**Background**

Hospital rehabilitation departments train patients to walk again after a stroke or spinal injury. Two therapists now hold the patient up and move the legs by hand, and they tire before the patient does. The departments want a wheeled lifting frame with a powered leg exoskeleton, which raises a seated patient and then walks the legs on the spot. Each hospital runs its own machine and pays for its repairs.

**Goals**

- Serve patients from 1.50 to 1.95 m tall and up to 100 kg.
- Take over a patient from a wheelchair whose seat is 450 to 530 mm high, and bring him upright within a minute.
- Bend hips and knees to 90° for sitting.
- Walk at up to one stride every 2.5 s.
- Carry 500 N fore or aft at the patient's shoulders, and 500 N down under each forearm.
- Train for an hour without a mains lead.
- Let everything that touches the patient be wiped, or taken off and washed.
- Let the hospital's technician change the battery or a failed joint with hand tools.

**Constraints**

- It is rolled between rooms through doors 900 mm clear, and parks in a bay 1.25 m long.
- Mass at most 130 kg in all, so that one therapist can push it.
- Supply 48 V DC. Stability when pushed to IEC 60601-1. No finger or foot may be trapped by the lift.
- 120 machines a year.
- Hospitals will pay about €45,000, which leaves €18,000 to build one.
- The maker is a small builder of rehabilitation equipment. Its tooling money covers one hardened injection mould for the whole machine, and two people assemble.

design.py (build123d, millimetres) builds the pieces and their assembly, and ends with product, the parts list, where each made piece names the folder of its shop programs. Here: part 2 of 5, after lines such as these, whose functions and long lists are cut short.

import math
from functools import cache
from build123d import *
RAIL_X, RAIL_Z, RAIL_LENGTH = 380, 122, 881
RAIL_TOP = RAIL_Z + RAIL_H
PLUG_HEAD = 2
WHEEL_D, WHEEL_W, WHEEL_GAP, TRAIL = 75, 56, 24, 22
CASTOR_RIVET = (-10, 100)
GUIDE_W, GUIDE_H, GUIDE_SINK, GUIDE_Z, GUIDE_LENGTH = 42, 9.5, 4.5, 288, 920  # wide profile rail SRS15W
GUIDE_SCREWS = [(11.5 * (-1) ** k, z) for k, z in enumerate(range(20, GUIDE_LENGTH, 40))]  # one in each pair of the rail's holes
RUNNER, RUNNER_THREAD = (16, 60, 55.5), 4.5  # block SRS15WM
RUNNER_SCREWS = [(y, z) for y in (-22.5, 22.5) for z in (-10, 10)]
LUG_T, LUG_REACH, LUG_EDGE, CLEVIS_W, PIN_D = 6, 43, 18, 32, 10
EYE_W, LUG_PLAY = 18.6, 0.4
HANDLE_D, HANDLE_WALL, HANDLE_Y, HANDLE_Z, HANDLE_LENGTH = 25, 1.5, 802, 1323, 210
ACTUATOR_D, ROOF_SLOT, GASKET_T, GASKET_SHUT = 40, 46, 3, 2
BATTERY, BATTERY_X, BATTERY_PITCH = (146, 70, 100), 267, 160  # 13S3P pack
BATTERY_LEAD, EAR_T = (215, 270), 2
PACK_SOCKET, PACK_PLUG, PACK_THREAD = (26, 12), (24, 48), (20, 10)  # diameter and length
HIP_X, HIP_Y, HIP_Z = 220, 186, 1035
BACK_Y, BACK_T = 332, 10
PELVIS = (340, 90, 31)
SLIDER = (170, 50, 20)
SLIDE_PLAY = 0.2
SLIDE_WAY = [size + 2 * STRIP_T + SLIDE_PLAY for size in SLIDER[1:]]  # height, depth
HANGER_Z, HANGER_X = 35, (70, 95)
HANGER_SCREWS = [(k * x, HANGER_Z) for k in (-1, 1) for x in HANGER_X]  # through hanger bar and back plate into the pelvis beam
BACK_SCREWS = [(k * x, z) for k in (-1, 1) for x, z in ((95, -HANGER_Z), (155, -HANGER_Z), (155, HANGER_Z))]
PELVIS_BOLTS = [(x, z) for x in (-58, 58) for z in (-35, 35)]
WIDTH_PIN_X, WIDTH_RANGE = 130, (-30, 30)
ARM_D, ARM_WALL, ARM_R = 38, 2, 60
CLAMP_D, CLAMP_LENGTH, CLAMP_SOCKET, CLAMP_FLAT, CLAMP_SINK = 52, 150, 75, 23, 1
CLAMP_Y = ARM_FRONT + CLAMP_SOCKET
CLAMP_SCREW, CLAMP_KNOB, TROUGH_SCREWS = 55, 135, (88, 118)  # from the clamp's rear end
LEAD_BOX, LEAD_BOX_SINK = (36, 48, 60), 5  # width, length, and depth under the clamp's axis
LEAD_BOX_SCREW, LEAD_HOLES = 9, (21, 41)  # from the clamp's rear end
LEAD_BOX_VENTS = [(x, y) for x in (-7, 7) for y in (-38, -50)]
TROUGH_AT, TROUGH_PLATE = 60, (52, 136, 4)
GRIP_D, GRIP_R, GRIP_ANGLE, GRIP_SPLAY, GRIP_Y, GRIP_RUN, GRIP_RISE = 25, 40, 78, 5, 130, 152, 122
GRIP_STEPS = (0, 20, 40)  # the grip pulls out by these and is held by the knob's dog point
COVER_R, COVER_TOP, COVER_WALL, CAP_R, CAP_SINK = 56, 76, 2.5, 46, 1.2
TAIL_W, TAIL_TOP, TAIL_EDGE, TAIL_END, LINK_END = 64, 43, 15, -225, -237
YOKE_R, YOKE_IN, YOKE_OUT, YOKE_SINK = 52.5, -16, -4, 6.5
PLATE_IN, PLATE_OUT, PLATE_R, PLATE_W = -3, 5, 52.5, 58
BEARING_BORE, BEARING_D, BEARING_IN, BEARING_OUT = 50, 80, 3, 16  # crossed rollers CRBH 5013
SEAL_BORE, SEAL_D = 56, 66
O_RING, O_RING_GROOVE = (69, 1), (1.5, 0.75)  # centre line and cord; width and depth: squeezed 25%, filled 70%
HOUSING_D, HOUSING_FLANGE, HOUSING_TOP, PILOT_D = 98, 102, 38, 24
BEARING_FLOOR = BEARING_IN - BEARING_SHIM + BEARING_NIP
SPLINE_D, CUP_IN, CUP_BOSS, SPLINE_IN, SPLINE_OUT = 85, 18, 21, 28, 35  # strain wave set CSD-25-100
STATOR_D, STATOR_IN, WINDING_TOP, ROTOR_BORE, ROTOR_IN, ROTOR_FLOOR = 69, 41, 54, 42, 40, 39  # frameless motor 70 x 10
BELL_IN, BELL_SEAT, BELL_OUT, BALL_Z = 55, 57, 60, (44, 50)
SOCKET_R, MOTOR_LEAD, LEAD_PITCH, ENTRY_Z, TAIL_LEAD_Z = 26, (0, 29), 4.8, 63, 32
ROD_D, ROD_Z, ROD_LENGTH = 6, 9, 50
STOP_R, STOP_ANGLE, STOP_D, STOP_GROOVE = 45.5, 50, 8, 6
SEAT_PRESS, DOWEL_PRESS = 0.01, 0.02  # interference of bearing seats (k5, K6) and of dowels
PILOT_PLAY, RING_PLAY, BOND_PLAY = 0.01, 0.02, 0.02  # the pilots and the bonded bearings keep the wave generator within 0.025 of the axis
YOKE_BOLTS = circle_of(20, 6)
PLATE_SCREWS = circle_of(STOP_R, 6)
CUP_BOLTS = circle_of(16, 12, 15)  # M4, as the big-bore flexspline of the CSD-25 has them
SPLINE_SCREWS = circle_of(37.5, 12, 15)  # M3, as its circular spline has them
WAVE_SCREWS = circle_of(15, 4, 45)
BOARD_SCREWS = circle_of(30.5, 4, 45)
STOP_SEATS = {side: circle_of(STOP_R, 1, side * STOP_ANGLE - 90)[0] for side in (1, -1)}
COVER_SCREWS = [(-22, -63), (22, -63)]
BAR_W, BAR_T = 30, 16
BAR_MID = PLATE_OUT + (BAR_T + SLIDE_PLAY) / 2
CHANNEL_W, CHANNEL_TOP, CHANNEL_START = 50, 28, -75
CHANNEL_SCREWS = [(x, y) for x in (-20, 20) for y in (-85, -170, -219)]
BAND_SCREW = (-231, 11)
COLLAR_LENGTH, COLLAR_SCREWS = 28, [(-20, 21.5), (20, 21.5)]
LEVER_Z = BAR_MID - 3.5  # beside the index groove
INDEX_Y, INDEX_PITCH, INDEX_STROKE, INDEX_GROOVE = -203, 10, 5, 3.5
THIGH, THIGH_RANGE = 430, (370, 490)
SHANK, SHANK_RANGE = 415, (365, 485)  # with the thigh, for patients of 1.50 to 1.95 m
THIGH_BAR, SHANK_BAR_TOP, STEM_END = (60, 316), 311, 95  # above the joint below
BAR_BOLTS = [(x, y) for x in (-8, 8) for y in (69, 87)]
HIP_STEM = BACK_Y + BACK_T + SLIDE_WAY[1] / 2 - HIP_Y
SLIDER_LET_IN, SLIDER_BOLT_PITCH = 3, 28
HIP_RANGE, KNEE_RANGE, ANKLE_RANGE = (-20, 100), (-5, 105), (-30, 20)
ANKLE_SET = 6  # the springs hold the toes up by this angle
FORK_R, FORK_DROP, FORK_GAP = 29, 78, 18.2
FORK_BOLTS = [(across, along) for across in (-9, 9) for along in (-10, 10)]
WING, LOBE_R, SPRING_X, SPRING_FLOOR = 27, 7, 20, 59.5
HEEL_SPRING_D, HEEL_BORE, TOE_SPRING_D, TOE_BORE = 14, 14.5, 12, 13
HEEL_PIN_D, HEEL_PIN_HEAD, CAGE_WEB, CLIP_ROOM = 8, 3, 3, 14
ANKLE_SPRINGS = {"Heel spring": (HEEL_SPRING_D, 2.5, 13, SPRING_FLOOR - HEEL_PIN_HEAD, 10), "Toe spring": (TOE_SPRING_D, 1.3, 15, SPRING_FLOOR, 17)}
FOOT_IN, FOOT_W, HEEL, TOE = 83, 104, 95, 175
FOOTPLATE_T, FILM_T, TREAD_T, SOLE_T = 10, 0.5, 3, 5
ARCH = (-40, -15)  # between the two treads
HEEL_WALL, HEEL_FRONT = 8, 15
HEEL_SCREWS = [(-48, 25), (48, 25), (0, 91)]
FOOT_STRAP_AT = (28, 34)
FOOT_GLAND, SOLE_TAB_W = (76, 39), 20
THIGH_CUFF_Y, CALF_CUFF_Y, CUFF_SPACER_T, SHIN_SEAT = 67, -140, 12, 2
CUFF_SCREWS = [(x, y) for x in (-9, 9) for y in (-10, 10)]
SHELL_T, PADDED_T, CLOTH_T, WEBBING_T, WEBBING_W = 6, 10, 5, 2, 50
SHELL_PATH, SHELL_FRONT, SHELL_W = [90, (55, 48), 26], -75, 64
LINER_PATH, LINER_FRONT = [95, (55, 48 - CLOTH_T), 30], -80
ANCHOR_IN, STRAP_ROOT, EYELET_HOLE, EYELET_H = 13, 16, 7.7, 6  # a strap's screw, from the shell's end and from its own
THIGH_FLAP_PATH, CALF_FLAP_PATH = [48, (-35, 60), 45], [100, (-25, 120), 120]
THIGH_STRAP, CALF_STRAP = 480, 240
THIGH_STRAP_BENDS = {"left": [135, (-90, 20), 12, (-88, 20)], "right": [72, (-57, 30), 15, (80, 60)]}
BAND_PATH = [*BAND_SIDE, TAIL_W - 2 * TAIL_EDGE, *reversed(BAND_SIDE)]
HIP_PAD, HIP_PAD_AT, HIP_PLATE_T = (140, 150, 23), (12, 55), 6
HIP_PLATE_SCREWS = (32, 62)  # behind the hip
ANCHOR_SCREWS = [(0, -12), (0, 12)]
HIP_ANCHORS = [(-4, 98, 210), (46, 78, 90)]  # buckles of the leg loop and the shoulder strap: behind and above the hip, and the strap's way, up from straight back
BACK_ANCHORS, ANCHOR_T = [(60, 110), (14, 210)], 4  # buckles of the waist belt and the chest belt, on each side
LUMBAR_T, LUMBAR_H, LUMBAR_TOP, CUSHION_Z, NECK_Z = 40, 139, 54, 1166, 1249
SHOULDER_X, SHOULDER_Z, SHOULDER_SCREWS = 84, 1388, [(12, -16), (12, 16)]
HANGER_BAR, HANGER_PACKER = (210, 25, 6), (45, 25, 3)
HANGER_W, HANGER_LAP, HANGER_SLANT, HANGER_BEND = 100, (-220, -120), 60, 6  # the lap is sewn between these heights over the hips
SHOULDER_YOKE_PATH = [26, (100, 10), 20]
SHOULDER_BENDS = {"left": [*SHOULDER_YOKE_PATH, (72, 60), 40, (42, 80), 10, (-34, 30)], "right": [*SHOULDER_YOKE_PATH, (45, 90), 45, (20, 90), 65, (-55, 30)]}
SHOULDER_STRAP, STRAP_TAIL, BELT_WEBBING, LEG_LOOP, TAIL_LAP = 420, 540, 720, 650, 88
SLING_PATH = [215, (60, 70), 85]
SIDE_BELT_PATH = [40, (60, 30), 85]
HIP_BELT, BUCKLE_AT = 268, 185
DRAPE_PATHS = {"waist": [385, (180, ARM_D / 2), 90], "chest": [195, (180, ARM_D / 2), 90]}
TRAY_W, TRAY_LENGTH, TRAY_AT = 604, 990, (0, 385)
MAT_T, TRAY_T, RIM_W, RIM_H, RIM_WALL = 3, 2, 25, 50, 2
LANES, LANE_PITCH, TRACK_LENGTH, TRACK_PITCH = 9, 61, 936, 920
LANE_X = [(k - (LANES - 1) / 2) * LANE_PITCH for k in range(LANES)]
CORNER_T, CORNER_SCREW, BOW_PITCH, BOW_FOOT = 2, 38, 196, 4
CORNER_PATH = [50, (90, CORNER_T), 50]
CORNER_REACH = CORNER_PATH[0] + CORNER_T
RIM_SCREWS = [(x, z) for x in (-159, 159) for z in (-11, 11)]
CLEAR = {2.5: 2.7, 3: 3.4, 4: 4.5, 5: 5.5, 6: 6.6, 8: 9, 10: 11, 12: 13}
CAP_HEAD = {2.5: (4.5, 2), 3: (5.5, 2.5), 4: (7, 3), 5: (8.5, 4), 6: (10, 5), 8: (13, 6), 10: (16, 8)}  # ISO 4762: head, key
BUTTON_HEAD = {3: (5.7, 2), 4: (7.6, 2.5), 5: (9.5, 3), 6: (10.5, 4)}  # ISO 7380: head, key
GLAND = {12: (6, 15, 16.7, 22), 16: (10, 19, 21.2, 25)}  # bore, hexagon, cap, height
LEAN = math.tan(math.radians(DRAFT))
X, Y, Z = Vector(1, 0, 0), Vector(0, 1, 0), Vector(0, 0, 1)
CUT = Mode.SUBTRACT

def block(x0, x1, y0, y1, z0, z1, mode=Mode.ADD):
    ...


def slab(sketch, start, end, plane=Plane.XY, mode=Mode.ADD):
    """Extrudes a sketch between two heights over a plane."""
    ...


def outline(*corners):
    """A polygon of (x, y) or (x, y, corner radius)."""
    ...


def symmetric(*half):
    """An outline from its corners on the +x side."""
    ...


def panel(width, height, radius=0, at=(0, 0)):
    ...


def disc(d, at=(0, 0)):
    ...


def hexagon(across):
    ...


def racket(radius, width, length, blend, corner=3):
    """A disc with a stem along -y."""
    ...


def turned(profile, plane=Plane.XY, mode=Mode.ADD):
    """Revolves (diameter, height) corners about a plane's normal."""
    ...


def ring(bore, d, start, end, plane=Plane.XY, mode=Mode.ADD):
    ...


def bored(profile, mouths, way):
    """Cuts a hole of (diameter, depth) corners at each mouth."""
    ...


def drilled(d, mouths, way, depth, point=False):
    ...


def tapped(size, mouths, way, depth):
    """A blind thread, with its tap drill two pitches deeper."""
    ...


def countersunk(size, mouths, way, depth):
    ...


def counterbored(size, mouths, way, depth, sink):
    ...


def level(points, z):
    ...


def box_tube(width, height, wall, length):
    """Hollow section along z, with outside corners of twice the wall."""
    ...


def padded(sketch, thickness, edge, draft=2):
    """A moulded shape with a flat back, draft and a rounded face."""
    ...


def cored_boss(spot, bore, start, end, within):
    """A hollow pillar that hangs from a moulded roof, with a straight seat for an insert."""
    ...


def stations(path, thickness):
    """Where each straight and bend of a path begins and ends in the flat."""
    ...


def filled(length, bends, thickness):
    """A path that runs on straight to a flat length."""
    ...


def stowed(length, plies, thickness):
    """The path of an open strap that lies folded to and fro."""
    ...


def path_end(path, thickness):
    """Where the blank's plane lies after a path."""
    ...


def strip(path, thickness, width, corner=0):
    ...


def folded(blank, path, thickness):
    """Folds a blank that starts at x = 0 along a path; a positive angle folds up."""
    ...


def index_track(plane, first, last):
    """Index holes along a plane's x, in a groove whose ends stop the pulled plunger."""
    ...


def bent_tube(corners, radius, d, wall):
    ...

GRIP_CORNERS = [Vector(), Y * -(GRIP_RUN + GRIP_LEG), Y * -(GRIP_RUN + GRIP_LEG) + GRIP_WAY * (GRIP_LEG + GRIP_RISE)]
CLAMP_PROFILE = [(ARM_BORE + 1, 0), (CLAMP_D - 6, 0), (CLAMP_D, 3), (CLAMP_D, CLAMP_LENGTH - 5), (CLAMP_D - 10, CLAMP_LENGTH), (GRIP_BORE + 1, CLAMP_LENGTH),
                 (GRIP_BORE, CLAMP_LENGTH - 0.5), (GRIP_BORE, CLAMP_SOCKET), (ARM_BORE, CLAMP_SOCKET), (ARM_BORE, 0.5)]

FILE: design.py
def make_arm_clamp():
    with BuildPart() as clamp:
        turned(CLAMP_PROFILE)
        block(-CLAMP_D, CLAMP_D, CLAMP_FLAT, CLAMP_D, 0, CLAMP_LENGTH, CUT)
        drilled(4, [(0, CLAMP_FLAT, z) for z in TROUGH_SCREWS], -Y, CLAMP_FLAT)
        drilled(8, [(0, -CLAMP_D / 2, CLAMP_KNOB)], Y, CLAMP_D / 2)
        drilled(4, [(0, -CLAMP_D / 2, LEAD_BOX_SCREW)], Y, CLAMP_D / 2)
        drilled(7, [(0, -CLAMP_D / 2, z) for z in LEAD_HOLES], Y, CLAMP_D / 2)
        for side in (1, -1):
            bored([(9.5, 0), (9.5, CLAMP_SINK), (5, CLAMP_SINK), (5, 10), (0, 10)], [(side * CLAMP_D / 2, 0, CLAMP_SCREW)], X * -side)
    return clamp.part


def make_lead_box():
    """Hangs under the arm clamp and holds the length of lead that the grip draws when it is pulled out."""
    width, length, depth = LEAD_BOX
    with BuildPart() as case:
        slab(panel(width, length, 5, (0, length / 2 + 1)), 0, depth, Plane.XZ)
        fillet(case.edges().group_by(Axis.Y)[0], 2)
        slab(panel(width - 5, length - 17, 3, (0, sum(LEAD_HOLES) / 2)), 0, depth - 2.5, Plane.XZ, CUT)
        drilled(CLAMP_D, [(0, 0, 0)], Z, CLAMP_LENGTH)
        counterbored(4, [(0, -depth, LEAD_BOX_SCREW)], Y, depth, LEAD_BOX_SINK)
        drilled(3, [(x, y, length + 1) for x, y in LEAD_BOX_VENTS], -Z, 6)
    return case.part


def grip_tube(side):
    upright = Z.rotate(Axis.Y, -side * GRIP_SPLAY)
    with BuildPart() as tube:
        bent_tube(GRIP_CORNERS, GRIP_R, GRIP_D, ARM_WALL)
        drilled(5.8, [Y * (CLAMP_Y - CLAMP_KNOB - GRIP_Y + step) - upright * GRIP_D for step in GRIP_STEPS], upright, GRIP_D)
    return tube.part


def make_left_grip_tube():
    return grip_tube(1)


def make_right_grip_tube():
    return grip_tube(-1)


def make_trough_plate():
    with BuildPart() as plate:
        slab(panel(*TROUGH_PLATE[:2], 10), 0, TROUGH_PLATE[2])
        countersunk(4, [(0, TROUGH_AT - z, TROUGH_PLATE[2]) for z in TROUGH_SCREWS], -Z, TROUGH_PLATE[2])
    return plate.part


TROUGH_ROWS = [(0, 58, 142, 12), (8, 78, 152, 14), (22, 90, 158, 14), (45, 96, 162, 12), (76, 100, 166, 10)]  # height, width, length, corner
TROUGH_RIM = [(-120, 28), (-86, 28), (-72, 48, 16), (18, 60, 30), (34, 72, 14), (76, 72, 14), (86, 40), (120, 40)]


def trough_body():
    with BuildPart() as body:
        loft([Plane.XY.offset(z) * panel(width, length, corner) for z, width, length, corner in TROUGH_ROWS])
    return body.part


def trough_hollow():
    """All that lies over the rim and in the groove for the forearm."""
    with BuildPart() as hollow:
        slab(outline(*TROUGH_RIM, (120, 110), (-120, 110)), -90, 90, Plane.YZ)
        with BuildSketch(Plane.XZ):
            with Locations((0, 80)):
                Ellipse(42, 58)
            Rectangle(100, 156, mode=Mode.INTERSECT)
        extrude(amount=120, both=True)
    return hollow.part


def make_trough():
    with BuildPart() as trough:
        add(trough_body())
        add(trough_hollow(), mode=CUT)
    return trough.part


# ---- Pelvis and backrest: z points forward


def make_pelvis_beam():
    length, height, depth = PELVIS
    with BuildPart() as beam:
        slab(panel(length, height, 6), 0, depth)
        slab(panel(length, SLIDE_WAY[0]), depth - SLIDE_WAY[1], depth, mode=CUT)
        tapped(6, level(BACK_SCREWS + HANGER_SCREWS, depth), -Z, 14)
        tapped(8, level(PELVIS_BOLTS, 0), Z, 17)
        drilled(10, [(k * WIDTH_PIN_X, 0, 0) for k in (-1, 1)], Z, depth)  # M10 x 1 for the plungers
    return beam.part


SLIDER_END = HIP_X + YOKE_IN + SLIDER_LET_IN


def make_hip_slider():
    """Its outer end is at x = 0, and its index track faces +z."""
    length, height, depth = SLIDER
    with BuildPart() as slider:
        block(-length, 0, -height / 2, height / 2, -depth / 2, depth / 2)
        index_track(Plane.XY.offset(depth / 2), *[WIDTH_PIN_X - SLIDER_END + k for k in WIDTH_RANGE])
        tapped(8, [(0, k * SLIDER_BOLT_PITCH / 2, 0) for k in (-1, 1)], -X, 19)
    return slider.part


def make_back_plate():
    with BuildPart() as plate:
        slab(symmetric((110, -68, 12), (110, -45, 10), (170, -45, 6), (170, 45, 6), (110, 45, 10), (110, 195, 20), (40, 240, 30),
                       (40, 354, 12), (110, 354, 8), (110, 377, 8)), 0, BACK_T)
        drilled(5, [(k * SHOULDER_X + x, SHOULDER_Z - HIP_Z + z, 0) for k in (-1, 1) for z, x in SHOULDER_SCREWS], Z, BACK_T)
        drilled(6, [(k * x, z + across, 0) for k in (-1, 1) for x, z in BACK_ANCHORS for _, across in ANCHOR_SCREWS], Z, BACK_T)
        drilled(CLEAR[6], level(HANGER_SCREWS, 0), Z, BACK_T)
        countersunk(6, level(BACK_SCREWS, BACK_T), -Z, BACK_T)
    return plate.part


HANGER_ROOM = HANGER_PACKER[2] + HANGER_BAR[2] + WEBBING_T + 1


def lumbar_form():
    """Its y is up from the hips."""
    with BuildPart() as form:
        padded(panel(276, LUMBAR_H, 35, (0, LUMBAR_TOP - LUMBAR_H / 2)), LUMBAR_T, 18)
    return form.part


def make_lumbar_cushion():
    """Hanger bar and hanger lie in a recess of its back, under 28 of foam"""
    way, bar, under, top = HANGER_W / 2 + 3, HANGER_BAR[0] / 2 + 3, HANGER_Z - HANGER_BAR[1] / 2 - 3, LUMBAR_TOP + 10
    with BuildPart() as cushion:
        add(lumbar_form())
        extrude(symmetric((way, -LUMBAR_H), (way, under, 4), (bar, under, 4), (bar, top)), amount=HANGER_ROOM, dir=Z, taper=2, mode=CUT)
    return cushion.part


SHOULDER_PATHS = {hand: filled(SHOULDER_STRAP, bends, PADDED_T) for hand, bends in SHOULDER_BENDS.items()}
TAIL_PATH, WEBBING_PATH, LOOP_PATH = stowed(STRAP_TAIL, 4, WEBBING_T), stowed(BELT_WEBBING, 3, WEBBING_T), stowed(LEG_LOOP, 4, CLOTH_T)


def make_back_cushion():
    with BuildPart() as cushion:
        padded(symmetric((138, -76, 30), (146, 20, 60), (112, 77, 34)), 42, 24)
    return cushion.part


def make_neck_cushion():
    with BuildPart() as cushion:
        padded(symmetric((100, 0, 12), (62, 80, 60), (62, 139, 20), (112, 139, 11), (112, 168, 11)), 20, 8)
    return cushion.part


def shoulder_blank(hand):
    marks = stations(SHOULDER_PATHS[hand], PADDED_T)
    return outline((0, -30, 5), (marks[-2], -30), (marks[-1], -25, 8), (marks[-1], 25, 8), (marks[-2], 30), (0, 30, 5)) - [disc(7.2, spot) for spot in SHOULDER_SCREWS]


def make_left_shoulder_strap():
    with BuildPart() as strap:
        folded(shoulder_blank("left"), SHOULDER_PATHS["left"], PADDED_T)
    return strap.part


def make_right_shoulder_strap():
    with BuildPart() as strap:
        folded(shoulder_blank("right"), SHOULDER_PATHS["right"], PADDED_T)
    return strap.part


def shoulder_yoke_blank():
    return strip(SHOULDER_YOKE_PATH, PADDED_T, 2 * (SHOULDER_X - 30))


def make_shoulder_yoke():
    with BuildPart() as yoke:
        folded(shoulder_yoke_blank(), SHOULDER_YOKE_PATH, PADDED_T)
    return yoke.part


def strap_tail_blank():
    return strip(TAIL_PATH, WEBBING_T, WEBBING_W, 3)


def make_strap_tail():
    """The webbing that runs from a padded belt or strap into its buckle."""
    with BuildPart() as tail:
        folded(strap_tail_blank(), TAIL_PATH, WEBBING_T)
    return tail.part


def leg_loop_blank():
    return strip(LOOP_PATH, CLOTH_T, WEBBING_W, 5)


def make_leg_loop():
    """Runs from the hanger under the seat and up the groin to the hip plate"""
    with BuildPart() as loop:
        folded(leg_loop_blank(), LOOP_PATH, CLOTH_T)
    return loop.part


def hanger_ply(offset, lower, upper):
    """From the lap's end up to the bar, stepping back under the lumbar cushion by two bends."""
    slant, radii = math.radians(HANGER_SLANT), lower + upper + WEBBING_T
    slope = (offset - radii * (1 - math.cos(slant))) / math.sin(slant)
    rise = HANGER_Z + (HANGER_BAR[1] - HANGER_BAR[2]) / 2 - HANGER_LAP[1] - radii * math.sin(slant) - slope * math.cos(slant)
    return [HANGER_LAP[1] - HANGER_LAP[0], (-HANGER_SLANT, lower), slope, (HANGER_SLANT, upper), rise]


REAR_PLY = hanger_ply(LUMBAR_T - WEBBING_T - HANGER_PACKER[2], HANGER_BEND, HANGER_BEND + WEBBING_T)
FRONT_PLY = hanger_ply(LUMBAR_T - WEBBING_T - HANGER_PACKER[2] - HANGER_BAR[2], HANGER_BEND + WEBBING_T, HANGER_BEND)
HANGER_PATH = [*REAR_PLY, (180, HANGER_BAR[2] / 2), *[(-leg[0], leg[1]) if isinstance(leg, tuple) else leg for leg in reversed(FRONT_PLY)]]


def sling_hanger_blank():
    return strip(HANGER_PATH, WEBBING_T, HANGER_W)


def make_sling_hanger():
    """One unpierced length of webbing, looped round the hanger bar; box stitches join both its ends, the sling and the leg loops"""
    with BuildPart() as hanger:
        folded(sling_hanger_blank(), HANGER_PATH, WEBBING_T)
    return hanger.part


HANGER_EDGE = HANGER_BAR[2] / 2 - 0.1


def make_hanger_bar():
    """Round-edged flat along x, which the hanger loads on edge"""
    length, height, thickness = HANGER_BAR
    with BuildPart() as bar:
        slab(panel(height, thickness, HANGER_EDGE), -length / 2, length / 2, Plane.YZ)
        countersunk(6, [(x, 0, thickness / 2) for x, _ in HANGER_SCREWS], -Z, thickness)
    return bar.part


PACKER_X = sum(HANGER_X) / 2


def make_hanger_packer():
    """Stands the bar off the back plate, so that the screws clamp metal only"""
    with BuildPart() as packer:
        slab(panel(*HANGER_PACKER[:2], 4), 0, HANGER_PACKER[2])
        drilled(CLEAR[6], [(x - PACKER_X, 0, 0) for x in HANGER_X], Z, HANGER_PACKER[2])
    return packer.part


def sling_blank():
    """Its y points down from the hips' height."""
    _, flat, wing, tip = stations(SLING_PATH, CLOTH_T)
    return outline((0, -35, 20), (flat - 30, -35, 20), (flat, 20), (wing, 20), (wing + 25, 135, 30), (tip, 175, 30), (tip, 305, 50), (wing, 335), (flat, 335), (flat - 35, 272, 30), (0, 205, 40))


def make_seat_sling():
    with BuildPart() as sling:
        folded(sling_blank(), SLING_PATH, CLOTH_T)
    return sling.part


def side_belt_blank():
    """The hip belt's other half; its y points down."""
    wing, tip = stations(SIDE_BELT_PATH, CLOTH_T)[2:]
    return outline((0, -35, 10), (wing, -35), (wing + 2, -165, 4), (wing + 20, -165, 4), (wing + 24, -65, 60), (wing + 48, 15, 60), (tip, 145, 12), (wing + 28, 130, 20), (wing, 75), (0, 75, 10))


def make_side_belt():
    with BuildPart() as belt:
        folded(side_belt_blank(), SIDE_BELT_PATH, CLOTH_T)
    return belt.part


def make_hip_belt():
    with BuildPart() as belt:
        slab(strip([HIP_BELT], CLOTH_T, 104, 36), 0, CLOTH_T)
    return belt.part


def belt_webbing_blank():
    return strip(WEBBING_PATH, WEBBING_T, WEBBING_W, 3)


def make_belt_webbing():
    with BuildPart() as webbing:
        folded(belt_webbing_blank(), WEBBING_PATH, WEBBING_T)
    return webbing.part


def waist_belt_blank():
    _, top, over, end = stations(DRAPE_PATHS["waist"], PADDED_T)
    return outline((0, -8, 25), (190, -42, 80), (top, -42), (end, -42, 20), (end, 42, 20), (top, 42), (top - 12, 108, 45), (240, 104, 8), (228, 175, 16), (190, 178, 16), (195, 102, 8), (150, 100, 200), (0, 122, 30))


def make_waist_belt():
    with BuildPart() as belt:
        folded(waist_belt_blank(), DRAPE_PATHS["waist"], PADDED_T)
    return belt.part


def chest_belt_blank():
    return strip(DRAPE_PATHS["chest"], PADDED_T, 84, 8)


def make_chest_belt():
    with BuildPart() as belt:
        folded(chest_belt_blank(), DRAPE_PATHS["chest"], PADDED_T)
    return belt.part


# ---- Leg drive, the same at hips and knees

HOUSING_PROFILE = [(BEARING_D + 1, PLATE_OUT), (HOUSING_FLANGE - 1, PLATE_OUT), (HOUSING_FLANGE, PLATE_OUT + 0.5), (HOUSING_FLANGE, 19), (HOUSING_D, 21), (HOUSING_D, HOUSING_TOP - 2),
                   (HOUSING_D - 4, HOUSING_TOP), (SPLINE_D + 1, HOUSING_TOP), (SPLINE_D, HOUSING_TOP - 0.5), (SPLINE_D, SPLINE_IN),
                   (66, SPLINE_IN), (66, BEARING_OUT + 0.5), (70, BEARING_OUT), (BEARING_D - SEAT_PRESS, BEARING_OUT), (BEARING_D - SEAT_PRESS, PLATE_OUT + 0.5)]


def make_drive_housing():
    with BuildPart() as housing:
        turned(HOUSING_PROFILE)
        ring(O_RING[0] - O_RING_GROOVE[0], O_RING[0] + O_RING_GROOVE[0], SPLINE_IN - O_RING_GROOVE[1], SPLINE_IN, mode=CUT)
        tapped(4, level(PLATE_SCREWS, PLATE_OUT), Z, 10)
        drilled(STOP_D + DOWEL_PRESS, level(STOP_SEATS.values(), PLATE_OUT), Z, 10, point=True)
        tapped(3, level(SPLINE_SCREWS, SPLINE_IN), -Z, 9)
    return housing.part


SPIGOT, HUB_SEAT = PILOT_D - PILOT_PLAY, BEARING_BORE + SEAT_PRESS
HUB_PROFILE = [(0, YOKE_OUT - 3), (SPIGOT - 1, YOKE_OUT - 3), (SPIGOT, YOKE_OUT - 2.5), (SPIGOT, YOKE_OUT), (SEAL_BORE - 1, YOKE_OUT), (SEAL_BORE, YOKE_OUT + 1),
               (SEAL_BORE, BEARING_FLOOR), (HUB_SEAT, BEARING_FLOOR), (HUB_SEAT, BEARING_OUT - 0.5), (BEARING_BORE - 1, BEARING_OUT), (SPIGOT, BEARING_OUT),
               (SPIGOT, CUP_IN + 2), (SPIGOT - 1, CUP_IN + 2.5), (0, CUP_IN + 2.5)]


def make_output_hub():
    with BuildPart() as hub:
        turned(HUB_PROFILE)
        drilled(ROD_D - DOWEL_PRESS, [(0, 0, YOKE_OUT - 3)], Z, 30)  # reamed for the encoder rod
        tapped(6, level(YOKE_BOLTS, YOKE_OUT), Z, 12)
        tapped(4, level(CUP_BOLTS, BEARING_OUT), -Z, 8.5)
    return hub.part


HUB_RING_PROFILE = [(PILOT_D, BEARING_OUT), (SEAL_BORE + 2, BEARING_OUT), (SEAL_BORE + 2, CUP_IN - 0.4), (41, CUP_IN - 0.4), (40, CUP_IN), (PILOT_D, CUP_IN)]


def make_hub_ring():
    """Retains the output bearing's inner ring and carries the flexspline"""
    with BuildPart() as washer:
        turned(HUB_RING_PROFILE)
        drilled(CLEAR[4], level(CUP_BOLTS, BEARING_OUT), Z, CUP_IN - BEARING_OUT)
    return washer.part


RING_D, STATOR_SEAT = SPLINE_D - RING_PLAY, STATOR_D + 0.04
MOTOR_RING_PROFILE = [(67, SPLINE_OUT), (RING_D - 0.6, SPLINE_OUT), (RING_D, SPLINE_OUT + 0.3), (RING_D, BELL_SEAT), (STATOR_SEAT + 1, BELL_SEAT),
                      (STATOR_SEAT, BELL_SEAT - 0.5), (STATOR_SEAT, STATOR_IN), (67, STATOR_IN)]


def make_motor_ring():
    with BuildPart() as motor_ring:
        turned(MOTOR_RING_PROFILE)
        drilled(CLEAR[3], level(SPLINE_SCREWS, SPLINE_OUT), Z, BELL_SEAT - SPLINE_OUT)
    return motor_ring.part


BELL_SPIGOT, BALL_SEAT = STATOR_SEAT - PILOT_PLAY, 24 + BOND_PLAY
BELL_PROFILE = [(21, BALL_Z[0] - 1), (29, BALL_Z[0] - 1), (30, BALL_Z[0] - 0.5), (30, BELL_IN), (STATOR_D - 0.6, BELL_IN), (BELL_SPIGOT, BELL_IN + 0.3), (BELL_SPIGOT, BELL_SEAT),
                (RING_D, BELL_SEAT), (RING_D, BELL_OUT), (25, BELL_OUT), (BALL_SEAT, BELL_OUT - 0.5), (BALL_SEAT, BALL_Z[0]), (21, BALL_Z[0])]  # two 6901, bonded


def make_end_bell():
    with BuildPart() as bell:
        turned(BELL_PROFILE)
        drilled(CLEAR[3], level(SPLINE_SCREWS, BELL_OUT), -Z, BELL_OUT - BELL_SEAT)
        drilled(2.5, level(BOARD_SCREWS, BELL_OUT), -Z, BELL_OUT - BELL_IN)
        drilled(7, [(*MOTOR_LEAD, BELL_OUT)], -Z, BELL_OUT - BELL_IN)
    return bell.part


SHAFT_SEAT, SHAFT_FOOT = 14, SPLINE_OUT - 4
ROTOR_CUP_PROFILE = [(SHAFT_SEAT, SHAFT_FOOT), (SPIGOT - 1, SHAFT_FOOT), (SPIGOT, SHAFT_FOOT + 0.5), (SPIGOT, SPLINE_OUT), (45, SPLINE_OUT), (45, ROTOR_IN),
                     (ROTOR_BORE - 0.04, ROTOR_IN), (ROTOR_BORE - 0.04, ROTOR_IN + 11.5), (ROTOR_BORE - 1, ROTOR_IN + 12), (37, ROTOR_IN + 12), (37, ROTOR_FLOOR),
                     (SHAFT_SEAT + 1, ROTOR_FLOOR), (SHAFT_SEAT, ROTOR_FLOOR - 0.5)]


def make_rotor_cup():
    with BuildPart() as cup:
        turned(ROTOR_CUP_PROFILE)
        drilled(CLEAR[3], level(WAVE_SCREWS, ROTOR_FLOOR), -Z, ROTOR_FLOOR - SPLINE_OUT)
    return cup.part


CIRCLIP_Z = BALL_Z[1] + 6
SHAFT_PROFILE = [(7, SHAFT_FOOT), (SHAFT_SEAT - 0.6, SHAFT_FOOT), (SHAFT_SEAT + DOWEL_PRESS, SHAFT_FOOT + 1), (SHAFT_SEAT + DOWEL_PRESS, ROTOR_FLOOR), (17, ROTOR_FLOOR), (17, ROTOR_FLOOR + 2),
                 (14.5, ROTOR_FLOOR + 3), (14.5, BALL_Z[0]), (12 + SEAT_PRESS, BALL_Z[0]), (12 + SEAT_PRESS, CIRCLIP_Z + 2), (11, CIRCLIP_Z + 2.5), (7, CIRCLIP_Z + 2.5)]
SHAFT_GROOVE = (11.5, CIRCLIP_Z, CIRCLIP_Z + 1.1)  # DIN 471 12


def make_rotor_shaft():
    with BuildPart() as shaft:
        turned(SHAFT_PROFILE)
        ring(SHAFT_GROOVE[0], SHAFT_SEAT, *SHAFT_GROOVE[1:], mode=CUT)
    return shaft.part


def make_link_plate():
    thickness = PLATE_OUT - PLATE_IN
    with BuildPart() as plate:
        slab(racket(PLATE_R, PLATE_W, -LINK_END, 20), PLATE_IN, PLATE_OUT)
        bored([(BEARING_D, 0), (BEARING_D, PLATE_OUT - BEARING_FLOOR), (SEAL_D, PLATE_OUT - BEARING_FLOOR), (SEAL_D, thickness), (0, thickness)], [(0, 0, PLATE_OUT)], -Z)
        countersunk(4, level(PLATE_SCREWS, PLATE_IN), Z, thickness)
        countersunk(3, level(COVER_SCREWS, PLATE_IN), Z, thickness)
        drilled(STOP_D - DOWEL_PRESS, level(STOP_SEATS.values(), PLATE_IN), Z, thickness)
        drilled(5, level(CHANNEL_SCREWS, PLATE_IN), Z, thickness)
        drilled(5, [(x, CALF_CUFF_Y + y, PLATE_IN) for x, y in CUFF_SCREWS], Z, thickness)
    return plate.part


def channel(start, end):
    half = (BAR_W + SLIDE_PLAY) / 2
    block(-CHANNEL_W / 2, CHANNEL_W / 2, start, end, PLATE_OUT, CHANNEL_TOP)
    block(-half, half, start, end, PLATE_OUT, PLATE_OUT + BAR_T + SLIDE_PLAY, CUT)


def make_link_sleeve():
    with BuildPart() as sleeve:
        channel(CHANNEL_START, LINK_END)
        drilled(CLEAR[5], level(CHANNEL_SCREWS, PLATE_OUT), Z, CHANNEL_TOP)
        drilled(10, [(-CHANNEL_W / 2, INDEX_Y, BAR_MID)], X, CHANNEL_W)  # M10 x 1 for the plunger, on either hand
        drilled(3, [(-CHANNEL_W / 2, *BAND_SCREW)], X, CHANNEL_W)
        tapped(4, [(x, LINK_END, z) for x, z in COLLAR_SCREWS], Y, 8.5)
    return sleeve.part


def make_thigh_collar():
    with BuildPart() as collar:
        channel(0, -COLLAR_LENGTH)
        drilled(CLEAR[4], [(x, 0, z) for x, z in COLLAR_SCREWS], -Y, COLLAR_LENGTH)
        drilled(6, [(-CHANNEL_W / 2, -COLLAR_LENGTH / 2, LEVER_Z)], X, CHANNEL_W)
    return collar.part


def tail_section(width, top, edge, wall=0, floor=PLATE_IN):
    side = [(width / 2 - wall - LEAN * (z - PLATE_IN), z) for z in (floor, top - wall)]
    return symmetric(side[0], (*side[1], edge - wall))


TAIL_ROWS = [(-25, 96, 66, 24), (-45, 80, 55, 21), (-65, 71, 48, 18), (-90, 66, 44, 16), (-118, TAIL_W, TAIL_TOP, TAIL_EDGE)]  # y, width, height, edge

@cache
def cover_body(wall):
    """The drum and its tail; with a wall, the room inside."""
    floor = PLATE_IN - 4 - wall
    with BuildPart() as body:
        loft([Plane.XZ.offset(-y) * tail_section(*row, wall, floor) for y, *row in TAIL_ROWS])
        slab(tail_section(TAIL_W, TAIL_TOP, TAIL_EDGE, wall, floor), -TAIL_ROWS[-1][0], wall - TAIL_END, Plane.XZ)
        d, taper = 2 * (COVER_R - wall), LEAN * (COVER_TOP - floor)
        turned([(0, floor - 1), (d + taper, floor - 1), (d - taper, COVER_TOP - wall, 8 - wall), (0, COVER_TOP - wall)])
    return body.part


def cover_form():
    """All that the mould's cavity encloses."""
    with BuildPart() as form:
        add(cover_body(0))
        slab(outline((TAIL_END, PLATE_IN), (80, PLATE_IN), (80, PLATE_IN + 90), (TAIL_END + 90 * LEAN, PLATE_IN + 90)), -80, 80, Plane.YZ, Mode.INTERSECT)
        drilled(2 * CAP_R + 1, [(0, 0, COVER_TOP)], -Z, CAP_SINK)
    return form.part


@cache
def cover_moulding():
    """The same for both hands, until it is drilled."""
    with BuildPart() as cover:
        add(cover_form())
        add(cover_body(COVER_WALL), mode=CUT)
        drilled(2 * CAP_R - 8, [(0, 0, COVER_TOP)], -Z, 4)
        for spot in COVER_SCREWS:
            cored_boss(spot, 4, PLATE_OUT, 43.5, cover_body(COVER_WALL / 2))
    return cover.part


COVER_HOLES = [(9, (COVER_R + 1, 0, ENTRY_Z)), (13, (TAIL_W / 2 + 1, INDEX_Y, BAR_MID))]  # cable and plunger


def make_left_cover():
    with BuildPart() as cover:
        add(cover_moulding())
        for d, mouth in COVER_HOLES:
            drilled(d, [mouth], -X, 2 * COVER_WALL)
    return cover.part


def make_right_cover():
    return mirror(make_left_cover(), Plane.YZ)


def make_drive_cap():
    with BuildPart() as cap:
        turned([(0, 0), (2 * CAP_R, 0), (2 * CAP_R, 2.4, 1), (2 * CAP_R - 6, 2.4), (2 * CAP_R - 8, 1.8), (0, 1.8)])
    return cap.part


def make_end_band():
    with BuildPart() as band:
        slab(tail_section(TAIL_W + 2, TAIL_TOP + 1, TAIL_EDGE + 1), 0.3 - TAIL_END, -LINK_END, Plane.XZ)
        fillet(band.edges().group_by(Axis.Y)[0].sort_by(Axis.Z)[1:], 2)
        block(-CHANNEL_W / 2 - 0.2, CHANNEL_W / 2 + 0.2, TAIL_END, LINK_END, PLATE_IN, CHANNEL_TOP + 0.2, CUT)
        block(-PLATE_W / 2 - 0.4, PLATE_W / 2 + 0.4, TAIL_END, LINK_END, PLATE_IN, PLATE_OUT + 0.2, CUT)
        slab(panel(8, 16, 3.9, (0, TAIL_LEAD_Z - 4)), -TAIL_END, -LINK_END, Plane.XZ, CUT)
        for side in (1, -1):
            countersunk(3, [(side * (TAIL_W / 2 + 1), *BAND_SCREW)], X * -side, 10)
    return band.part


def yoke_face(sweep_angle):
    """The pilot bore, the bolt circle, and the stop groove opposite the stem."""
    drilled(PILOT_D, [(0, 0, YOKE_IN)], Z, YOKE_OUT - YOKE_IN)
    counterbored(6, level(YOKE_BOLTS, YOKE_IN), Z, YOKE_OUT - YOKE_IN, YOKE_SINK)
    with BuildSketch() as groove:
        SlotArc(Edge.make_circle(STOP_R, start_angle=90.6 - sweep_angle / 2, end_angle=89.4 + sweep_angle / 2), STOP_D + 1)
    slab(groove.sketch, YOKE_OUT - STOP_GROOVE, YOKE_OUT, mode=CUT)


def make_hip_yoke():
    with BuildPart() as yoke:
        slab(racket(YOKE_R, 60, HIP_STEM + 20, 30, 8), YOKE_IN, YOKE_OUT)
        yoke_face(HIP_RANGE[1] - HIP_RANGE[0])
        slab(panel(70, SLIDER[2] + 0.1, at=(0, -HIP_STEM)), YOKE_IN, YOKE_IN + SLIDER_LET_IN, mode=CUT)
        drilled(CLEAR[8], [(k * SLIDER_BOLT_PITCH / 2, -HIP_STEM, YOKE_IN) for k in (-1, 1)], Z, YOKE_OUT - YOKE_IN)
        drilled(6, [(0, -back, YOKE_IN) for back in HIP_PLATE_SCREWS], Z, YOKE_OUT - YOKE_IN)
    return yoke.part


def make_knee_yoke():
    seat = BAR_MID - BAR_T / 2
    with BuildPart() as yoke:
        slab(racket(YOKE_R, 46, STEM_END, 20, 4), YOKE_IN, BAR_MID)
        block(-60, 60, 60, -THIGH_BAR[0], YOKE_OUT, BAR_MID, CUT)
        block(-BAR_W / 2 - 0.05, BAR_W / 2 + 0.05, 0, -STEM_END, seat, BAR_MID, CUT)
        yoke_face(KNEE_RANGE[1] - KNEE_RANGE[0])
        tapped(6, [(x, -y, seat) for x, y in BAR_BOLTS], -Z, 11)
        tapped(5, [(x, y - THIGH_CUFF_Y, YOKE_IN) for x, y in CUFF_SCREWS], Z, 7.5)
    return yoke.part


BAR_EDGE = Plane.YZ.offset(BAR_W / 2)


def make_thigh_bar():
    """From the knee's axis upward; its x points backward."""
    with BuildPart() as bar:
        block(-BAR_W / 2, BAR_W / 2, *THIGH_BAR, -BAR_T / 2, BAR_T / 2)
        index_track(BAR_EDGE, *[length + INDEX_Y for length in THIGH_RANGE])
        drilled(CLEAR[6], level(BAR_BOLTS, -BAR_T / 2), Z, BAR_T)
    return bar.part


def make_shank_bar():
    """From the ankle's axis upward; its front wing bears on the toe spring, and the lobe of its rear wing on the heel pin."""
    slope = math.tan(math.radians(ANKLE_SET))
    rear, front = ([(k * 10, -11, 6), (k * 10, -k * 10 * slope, 3.3), (k * WING, -k * WING * slope, *lobe), (k * WING, 12, 5), (k * BAR_W / 2, 28, 12), (k * BAR_W / 2, SHANK_BAR_TOP, 2)]
                   for k, lobe in ((1, [LOBE_R]), (-1, [])))
    with BuildPart() as bar:
        slab(outline(*rear, *reversed(front)), -BAR_T / 2, BAR_T / 2)
        index_track(BAR_EDGE, *[length + INDEX_Y for length in SHANK_RANGE])
        drilled(12, [(0, 0, -BAR_T / 2)], Z, BAR_T)
    return bar.part


ANKLE_TRAVEL = [angle - ANKLE_SET for angle in ANKLE_RANGE]
FORK_STOPS = [WING * math.sin(math.radians(abs(angle))) / math.cos(math.radians(ANKLE_SET)) for angle in ANKLE_TRAVEL]  # rear and front floor


def make_ankle_fork():
    with BuildPart() as fork:
        slab(symmetric((22, -FORK_DROP), (FORK_R, -66, 12), (FORK_R, 0)) + disc(2 * FORK_R), -CLEVIS_W / 2, CLEVIS_W / 2)
        slab(panel(52, FORK_GAP, 6.5, (10.5, 0)) + panel(20, TOE_BORE, at=(10 - SPRING_X, 0)), -FORK_R, FORK_STOPS[0], Plane.XZ, CUT)
        block(-FORK_R, 0, -FORK_STOPS[1], FORK_R, -FORK_GAP / 2, FORK_GAP / 2, CUT)
        slab(disc(CLIP_ROOM, (SPRING_X, 0)) + panel(20, CLIP_ROOM, at=(SPRING_X + 10, 0)), SPRING_FLOOR + CAGE_WEB, FORK_DROP, Plane.XZ, CUT)
        drilled(PIN_D, [(0, 0, -CLEVIS_W / 2)], Z, CLEVIS_W)
        drilled(HEEL_BORE, [(SPRING_X, 0, 0)], -Y, SPRING_FLOOR)
        drilled(TOE_BORE, [(-SPRING_X, 0, 0)], -Y, SPRING_FLOOR)
        drilled(HEEL_PIN_D, [(SPRING_X, -SPRING_FLOOR, 0)], -Y, CAGE_WEB)
        tapped(6, [(along, -FORK_DROP, across) for across, along in FORK_BOLTS], Y, 14)
    return fork.part


# The pin's tip meets the footplate when the toes are fully down
LOBE_X = (WING - LOBE_R - LOBE_R * math.sin(math.radians(ANKLE_SET))) / math.cos(math.radians(ANKLE_SET))
HEEL_STROKE = round(LOBE_R - Vector(LOBE_X, LOBE_R).rotate(Axis.Z, ANKLE_TRAVEL[0]).Y, 1)
HEEL_STEM, HEEL_TIP = HEEL_PIN_D - 0.2, HEEL_STROKE - FORK_DROP
HEEL_PIN_PROFILE = [(0, HEEL_TIP), (HEEL_STEM - 0.6, HEEL_TIP), (HEEL_STEM, HEEL_TIP + 0.3), (HEEL_STEM, -HEEL_PIN_HEAD), (HEEL_SPRING_D, -HEEL_PIN_HEAD),
                    (HEEL_SPRING_D, -0.3), (HEEL_SPRING_D - 0.6, 0), (0, 0)]
HEEL_PIN_GROOVE = (6, -SPRING_FLOOR - CAGE_WEB - 0.7, -SPRING_FLOOR - CAGE_WEB + 0.1)  # DIN 6799 6


def make_heel_pin():
    with BuildPart() as pin:
        turned(HEEL_PIN_PROFILE)
        ring(HEEL_PIN_GROOVE[0], HEEL_PIN_D, *HEEL_PIN_GROOVE[1:], mode=CUT)
    return pin.part


def ankle_spring(name):
    d, wire, _, fitted, _ = ANKLE_SPRINGS[name]
    with BuildPart() as spring:
        ring(d - 2 * wire, d, 0, fitted)
    return spring.part


def make_heel_spring():
    return ankle_spring("Heel spring")


def make_toe_spring():
    return ankle_spring("Toe spring")


# ---- Foot: y points backward from the ankle's axis


def sole_outline(inset=0):
    half = FOOT_W / 2 - inset
    return symmetric((half, inset - TOE, 36 - inset), (half, HEEL - inset, 40 - inset))


def make_footplate():
    with BuildPart() as plate:
        with BuildSketch() as blank:
            add(sole_outline())
            add(outline((0, -66), (FOOT_IN + 16, -26, 6), (FOOT_IN + 16, 50, 16), (0, 50)))
            fillet([v for v in blank.vertices() if abs(v.X - FOOT_W / 2) < 0.1 and abs(v.Y) < 52], 4)
        extrude(amount=FOOTPLATE_T)
        drilled(CLEAR[6], [(FOOT_IN + x, y, 0) for x, y in FORK_BOLTS], Z, FOOTPLATE_T)
        drilled(CLEAR[3], level(HEEL_SCREWS, 0), Z, FOOTPLATE_T)
        drilled(12, [(*FOOT_GLAND, 0)], Z, FOOTPLATE_T)  # M12 x 1.5 for the gland
    return plate.part


def tread(start, end):
    with BuildPart() as rubber:
        slab(sole_outline(HEEL_WALL + 0.5) & panel(FOOT_W, end - start, at=(0, (start + end) / 2)), 0, TREAD_T)
    return rubber.part


def make_tread():
    return tread(-TOE, ARCH[0])


def make_heel_tread():
    return tread(ARCH[1], HEEL)


def under_foot(inset):
    """The sole's outline with the tab that reaches under the gland."""
    x, y = FOOT_GLAND
    reach = x + 12 - inset
    return sole_outline(HEEL_WALL + inset) + panel(reach, SOLE_TAB_W - 2 * inset, 5, (reach / 2, y))


def make_sole():
    with BuildPart() as sole:
        slab(under_foot(0), 0, SOLE_T)
    return sole.part


def make_heel_cup():
    with BuildPart() as cup:
        slab(sole_outline() - sole_outline(HEEL_WALL), 0, 62)
        slab(outline((HEEL_FRONT, 0), (HEEL + 5, 0), (HEEL + 5, 61), (HEEL_FRONT, 46, 10)), -FOOT_W, FOOT_W, Plane.YZ, Mode.INTERSECT)
        slab(panel(76, 28, 10, (0, 29)), -HEEL - 5, -45, Plane.XZ, CUT)
        drilled(2.3, level(HEEL_SCREWS, 0), Z, 11)
        drilled(6, [(-FOOT_W / 2, *FOOT_STRAP_AT)], X, FOOT_W)  # the straps' inserts
    return cup.part


def flat_strap(length, width):
    with BuildPart() as strap:
        slab(strip([length], CLOTH_T, width, 12), 0, CLOTH_T)
        drilled(EYELET_HOLE, [(STRAP_ROOT, 0, 0)], Z, CLOTH_T)
    return strap.part


def make_foot_strap():
    return flat_strap(230, 30)


def make_foot_tab():
    """The foot strap closes on it by hook and loop"""
    return flat_strap(130, 30)


# ---- Cuffs and pads: x points backward and z toward the leg. Open cloth has plain bends for its creases


SHELL_ANCHORS = [Pos(ANCHOR_IN, 0), path_end(SHELL_PATH, SHELL_T) * Pos(-ANCHOR_IN, 0)]  # of the flap and of the strap


def cuff_shell_blank():
    return strip(SHELL_PATH, SHELL_T, SHELL_W, 12)


def make_cuff_shell():
    with BuildPart() as shell:
        folded(cuff_shell_blank(), SHELL_PATH, SHELL_T)
        countersunk(5, [(x - SHELL_FRONT, y, SHELL_T) for x, y in CUFF_SCREWS], -Z, SHELL_T)
        for anchor in SHELL_ANCHORS:
            drilled(5, [anchor.position], anchor.z_axis.direction, SHELL_T)
    return shell.part


def cuff_liner_blank():
    return strip(LINER_PATH, CLOTH_T, 100, 11)


def make_cuff_liner():
    with BuildPart() as liner:
        folded(cuff_liner_blank(), LINER_PATH, CLOTH_T)
    return liner.part


def make_cuff_spacer():
    with BuildPart() as spacer:
        slab(panel(44, 60, 8), 0, CUFF_SPACER_T)
        slab(panel(44, 90, 8, (0, 45)), 0, SHIN_SEAT)
        drilled(CLEAR[5], level(CUFF_SCREWS, 0), Z, CUFF_SPACER_T)
    return spacer.part


def eyed(*corners):
    """A blank with the hole for its eyelet."""
    return outline(*corners) - disc(EYELET_HOLE, (STRAP_ROOT, 0))


def thigh_flap_blank():
    tip = stations(THIGH_FLAP_PATH, CLOTH_T)[-1]
    return eyed((0, -42, 18), (tip, -42, 32), (tip, 42, 32), (0, 42, 18))


def make_thigh_flap():
    with BuildPart() as flap:
        folded(thigh_flap_blank(), THIGH_FLAP_PATH, CLOTH_T)
    return flap.part


def calf_flap_blank():
    tip = stations(CALF_FLAP_PATH, CLOTH_T)[-1]
    return eyed((0, -42, 18), (62, -42, 10), (77, -60, 20), (210, -60, 60), (tip, -5, 40), (tip - 12, 62, 12), (215, 15, 8), (210, 60, 14), (77, 60, 14), (62, 42, 10), (0, 42, 18))


def make_calf_flap():
    with BuildPart() as flap:
        folded(calf_flap_blank(), CALF_FLAP_PATH, CLOTH_T)
    return flap.part


THIGH_STRAP_PATHS = {hand: filled(THIGH_STRAP, bends, CLOTH_T) for hand, bends in THIGH_STRAP_BENDS.items()}


def thigh_strap_blank():
    edge = [(0, 28, 14), (300, 28), (THIGH_STRAP, 40, 32)]
    return eyed(*[(x, -y, *corner) for x, y, *corner in edge], *reversed(edge))


def make_left_thigh_strap():
    with BuildPart() as strap:
        folded(thigh_strap_blank(), THIGH_STRAP_PATHS["left"], CLOTH_T)
    return strap.part


def make_right_thigh_strap():
    with BuildPart() as strap:
        folded(thigh_strap_blank(), THIGH_STRAP_PATHS["right"], CLOTH_T)
    return strap.part


def make_calf_strap():
    return flat_strap(CALF_STRAP, WEBBING_W)


def make_shin_pad():
    with BuildPart() as pad:
        slab(outline((0, -30, 12), (175, -30, 22), (175, 35, 22), (112, 48, 4), (118, 84, 6), (178, 66, 6), (182, 92, 6), (92, 118, 20), (82, 50, 8), (0, 45, 12)), 0, CLOTH_T)
    return pad.part


def pad_band_blank():
    return strip(BAND_PATH, WEBBING_T, 34)


def make_pad_band():
    with BuildPart() as band:
        folded(pad_band_blank(), BAND_PATH, WEBBING_T)
    return band.part


def pierced_band_blank():
    return pad_band_blank() - disc(14, (stations(BAND_PATH, WEBBING_T)[2] + BAR_MID - PLATE_IN - 2 * WEBBING_T, 0))


def make_pierced_band():
    with BuildPart() as band:
        folded(pierced_band_blank(), BAND_PATH, WEBBING_T)
    return band.part


def make_band_tab():
    with BuildPart() as tab:
        slab(outline((0, -17, 4), (24, -17, 8), (36, -36, 14), (68, -36, 22), (68, 36, 22), (36, 36, 14), (24, 17, 8), (0, 17, 4)), 0, CLOTH_T)
    return tab.part


def make_thigh_pad():
    with BuildPart() as pad:
        padded(panel(130, 156, 34), 26, 18)
    return pad.part


def make_hip_pad():
    with BuildPart() as pad:
        padded(panel(*HIP_PAD[:2], 28), HIP_PAD[2], 14)
    return pad.part


def hip_anchors(side):
    """The buckles' seats on a hip plate's outer face."""
    return [Pos(back, -side * up) * Rot(0, 0, -side * aim) * Rot(180, 0, 0) for back, up, aim in HIP_ANCHORS]


def hip_plate(side):
    with BuildPart() as plate:
        slab(panel(HIP_PAD[0] - 4, HIP_PAD[1] - 4, 26, (HIP_PAD_AT[0], -side * HIP_PAD_AT[1])), 0, HIP_PLATE_T)
        countersunk(6, [(back, 0, HIP_PLATE_T) for back in HIP_PLATE_SCREWS], -Z, HIP_PLATE_T)
        drilled(6, [(seat * Pos(*spot)).position for seat in hip_anchors(side) for spot in ANCHOR_SCREWS], Z, HIP_PLATE_T)
    return plate.part


def make_left_hip_plate():
    return hip_plate(1)


def make_right_hip_plate():
    return hip_plate(-1)


# ---- Walkway

SIDE_RIM_LENGTH, END_RIM_LENGTH = TRAY_LENGTH - 2 * CORNER_T, TRAY_W - 2 * RIM_W


def make_tray_floor():
    with BuildPart() as floor:
        slab(panel(TRAY_W - 10, TRAY_LENGTH - 10, 4), 0, TRAY_T)
        drilled(CLEAR[4], [(x, k * TRACK_PITCH / 2, 0) for x in LANE_X for k in (-1, 1)], Z, TRAY_T)
    return floor.part


def make_side_rim():
    """Along z; +x is its outer side."""
    with BuildPart() as rim:
        box_tube(RIM_W, RIM_H, RIM_WALL, SIDE_RIM_LENGTH)
        drilled(6, [(RIM_W / 2, 0, z - CORNER_T) for z in (CORNER_SCREW, TRAY_LENGTH - CORNER_SCREW)], -X, RIM_WALL)
    return rim.part


def make_end_rim():
    with BuildPart() as rim:
        box_tube(RIM_W, RIM_H, RIM_WALL, END_RIM_LENGTH)
        drilled(6, [(RIM_W / 2, 0, END_RIM_LENGTH / 2 + k * x) for x in (BOW_PITCH / 2, TRAY_W / 2 - CORNER_SCREW) for k in (-1, 1)], -X, RIM_WALL)
        drilled(6, [(RIM_W / 2, z, END_RIM_LENGTH / 2 + x) for x, z in RIM_SCREWS], -X, RIM_WALL)
    return rim.part


def tray_corner_blank():
    hole, end = CORNER_REACH - CORNER_SCREW, stations(CORNER_PATH, CORNER_T)[-1]
    return strip(CORNER_PATH, CORNER_T, RIM_H + 2, 5) - [disc(CLEAR[4], (x, 0)) for x in (hole, end - hole)]


def make_tray_corner():
    with BuildPart() as corner:
        folded(tray_corner_blank(), CORNER_PATH, CORNER_T)
    return corner.part


def make_tray_mat():
    with BuildPart() as mat:
        slab(panel(TRAY_W - 20, 50, 5), 0, MAT_T)
    return mat.part


# ---- Bought parts


def cap_screw(size, length):
    head, key = CAP_HEAD[size]
    with BuildPart() as screw:
        turned([(0, -length), (0.8 * size, -length), (size, 0.1 * size - length), (size, 0), (head, 0), (head, 0.9 * size), (0.9 * head, size), (0, size)])
        slab(hexagon(key), 0.45 * size, size, mode=CUT)
    return screw.part


def button_screw(size, length):
    head, key = BUTTON_HEAD[size]
    with BuildPart() as screw:
        turned([(0, -length), (0.8 * size, -length), (size, 0.1 * size - length), (size, 0), (head, 0), (head, 0.08 * size), (0.9 * head, 0.22 * size), (0.5 * head, 0.55 * size), (0, 0.55 * size)])
        slab(hexagon(key), 0.22 * size, size, mode=CUT)
    return screw.part


def sunk_screw(size, length):
    with BuildPart() as screw:
        turned([(0, -length), (0.8 * size, -length), (size, 0.1 * size - length), (size, -0.62 * size), (2.24 * size, 0), (0, 0)])
        slab(hexagon(BUTTON_HEAD[size][1]), -0.44 * size, 0, mode=CUT)
    return screw.part


def tapping_screw(length):
    with BuildPart() as screw:
        turned([(0, -length), (0.6, -length), (2.9, 2.3 - length), (2.9, 0), (5.5, 0), (5.5, 1.4), (3.7, 2.4), (0, 2.4)])
        slab(panel(3, 0.7) + panel(0.7, 3), 1.1, 2.4, mode=CUT)
    return screw.part


def plain_ring(bore, d, start, end):
    with BuildPart() as part:
        ring(bore, d, start, end)
    return part.part


def dowel(d, length):
    with BuildPart() as pin:
        turned([(0, 0), (d - 1, 0), (d, 0.5), (d, length - 0.5), (d - 1, length), (0, length)])
    return pin.part


def clip(bore, d, gap, thickness=1):
    with BuildPart() as part:
        ring(bore, d, 0, thickness)
        block(0, d, -gap / 2, gap / 2, 0, thickness, CUT)
    return part.part


def tube_plug(width, height, wall):
    with BuildPart() as plug:
        slab(panel(width, height, 2 * wall), 0, PLUG_HEAD)
        fillet(plug.edges().group_by(Axis.Z)[-1], 1.5)
        slab(panel(width - 2 * wall, height - 2 * wall, wall), -8, 0)
        slab(panel(width - 2 * wall - 4, height - 2 * wall - 4, 1), -8, 0, mode=CUT)
    return plug.part


def make_round_plug():
    stem = HANDLE_D - 2 * HANDLE_WALL + 0.7
    with BuildPart() as plug:
        turned([(0, -10), (stem - 1, -10), (stem, -8), (stem, 0), (HANDLE_D, 0), (HANDLE_D, 6, 5), (0, 6)])
    return plug.part


def make_cable_bush():
    with BuildPart() as bush:
        turned([(8, -4), (12.5, -4), (12.5, 0), (16, 0), (14, 2.5), (8, 2.5)])
    return bush.part


def make_relief_bush():
    with BuildPart() as bush:
        turned([(6, -3.5), (9, -3.5), (9, 0), (12, 0), (9, 5), (6, 5)])
    return bush.part


def gland(size):
    bore, across, cap, height = GLAND[size]
    with BuildPart() as body:
        turned([(bore, -8), (size, -8), (size, 5.5), (cap, 5.5), (cap, height, 3), (bore, height)])
        slab(hexagon(across) - disc(bore), 0, 3.5)
    return body.part


def hex_nut(size, across, height, collar=0):
    with BuildPart() as nut:
        slab(hexagon(across) - disc(size), 0, height)
        if collar:
            ring(size, across - 0.4, height, height + collar)
    return nut.part


def make_clinch_nut():
    with BuildPart() as nut:
        turned([(3, -0.9), (4.2, -0.9), (4.2, 0), (6.3, 0), (6.3, 1.5), (3, 1.5)])
    return nut.part


def make_castor_stem():
    """z = 0 is the floor."""
    with BuildPart() as stem:
        turned([(0, 104), (26, 104), (26, 110), (20, 110), (20, 117), (36, 117), (36, RAIL_Z), (12, RAIL_Z), (12, RAIL_Z + 25), (0, RAIL_Z + 25)])
    return stem.part


def make_castor_fork():
    half, axle = WHEEL_W / 2, (TRAIL, WHEEL_D / 2)
    with BuildPart() as fork:
        slab(outline((-26, 116.8, 6), (-26, 62, 40), (TRAIL, 12, 20), (64, 56, 14), (58, 116.8, 34)), -half, half, Plane.XZ)
        fillet(fork.faces().filter_by(Plane.XZ).edges(), 5.5)
        for side in (1, -1):
            slab(disc(WHEEL_D + 4, axle), side * (WHEEL_GAP / 2 - 0.2), side * half, Plane.XZ, CUT)
        slab(disc(10.1, axle), -half, half, Plane.XZ, CUT)
        turned([(0, 103.9), (26.1, 103.9), (26.1, 110.05), (20.1, 110.05), (20.1, 117), (0, 117)], mode=CUT)
        block(46, 80, -20, 20, 86, 118, CUT)
        for side in (1, -1):
            ring(5, 9, half - 1, half, Plane((CASTOR_RIVET[0], 0, CASTOR_RIVET[1]), z_dir=Y * side), CUT)
    return fork.part


def make_castor_wheel():
    """Both wheels on their axle."""
    half = [(0, WHEEL_W / 2), (WHEEL_D, WHEEL_W / 2, 6), (WHEEL_D, WHEEL_GAP / 2, 3), (10, WHEEL_GAP / 2)]
    with BuildPart() as wheel:
        turned([*half, *[(d, -z, *corner) for d, z, *corner in reversed(half)]])
    return wheel.part


def make_castor_pedal():
    with BuildPart() as pedal:
        slab(outline((46, 86), (66, 86, 6), (100, 70), (100, 80), (68, 96, 10), (46, 96)), -13, 13, Plane.XZ)
        slab(panel(40, 13, at=(66, 0)) + disc(25, (86, 0)), 60, 100, mode=Mode.INTERSECT)
    return pedal.part


def make_guide_rail():
    with BuildPart() as rail:
        block(0, GUIDE_H, -GUIDE_W / 2, GUIDE_W / 2, 0, GUIDE_LENGTH)
        for side in (1, -1):
            block(4.5, 7.5, side * (GUIDE_W / 2 - 1.5), side * GUIDE_W, 0, GUIDE_LENGTH, CUT)
        counterbored(4, [(GUIDE_H, k * y, z) for y, z in GUIDE_SCREWS for k in (-1, 1)], -X, GUIDE_H, GUIDE_SINK)
    return rail.part


def make_guide_block():
    height, width, length = RUNNER
    half = GUIDE_W / 2 + 0.03
    with BuildPart() as runner:
        block(3.4, height, -width / 2, width / 2, -length / 2, length / 2)
        block(0, GUIDE_H + 0.03, -half, half, -length, length, CUT)
        for side in (1, -1):
            block(4.53, 7.47, side * (half - 1.5), side * half, -length / 2, length / 2)
        drilled(4, [(height, y, z) for y, z in RUNNER_SCREWS], -X, RUNNER_THREAD)
    return runner.part


def make_actuator_case():
    with BuildPart() as case:
        slab(symmetric((13, -13, 12), (13, 22)), -EYE_W / 2, EYE_W / 2, Plane.YZ)
        drilled(PIN_D, [(-10, 0, 0)], X, 20)
        slab(panel(122, 60, 28, (-31, 0)), LUG_EDGE + LUG_PLAY, 80)
        slab(disc(56, (-62, 0)), 80, 185)
        ring(28.1, ACTUATOR_D, 80, 720)
    return case.part


def make_actuator_rod():
    with BuildPart() as rod:
        slab(disc(28), -680, -LUG_EDGE - LUG_PLAY)
        slab(symmetric((10, -22), (10, 13, 9)), -EYE_W / 2, EYE_W / 2, Plane.YZ)
        drilled(PIN_D, [(-10, 0, 0)], X, 20)
    return rod.part


def eared_case(length, width, height, pitch, size):
    """A closed unit on z = 0 with a fixing ear at each end."""
    with BuildPart() as case:
        slab(panel(length, width, 4), 0, height)
        slab(panel(pitch + 10, 16, 3), 0, EAR_T)
        drilled(CLEAR[size], [(k * pitch / 2, 0, 0) for k in (-1, 1)], Z, EAR_T)
    return case.part


PACK_PORT = Plane((BATTERY_LEAD[0] - BATTERY_X, BATTERY[1] / 2 + PACK_SOCKET[1], BATTERY_LEAD[1] - RAIL_TOP), z_dir=Y)  # the mouth of the pack's socket
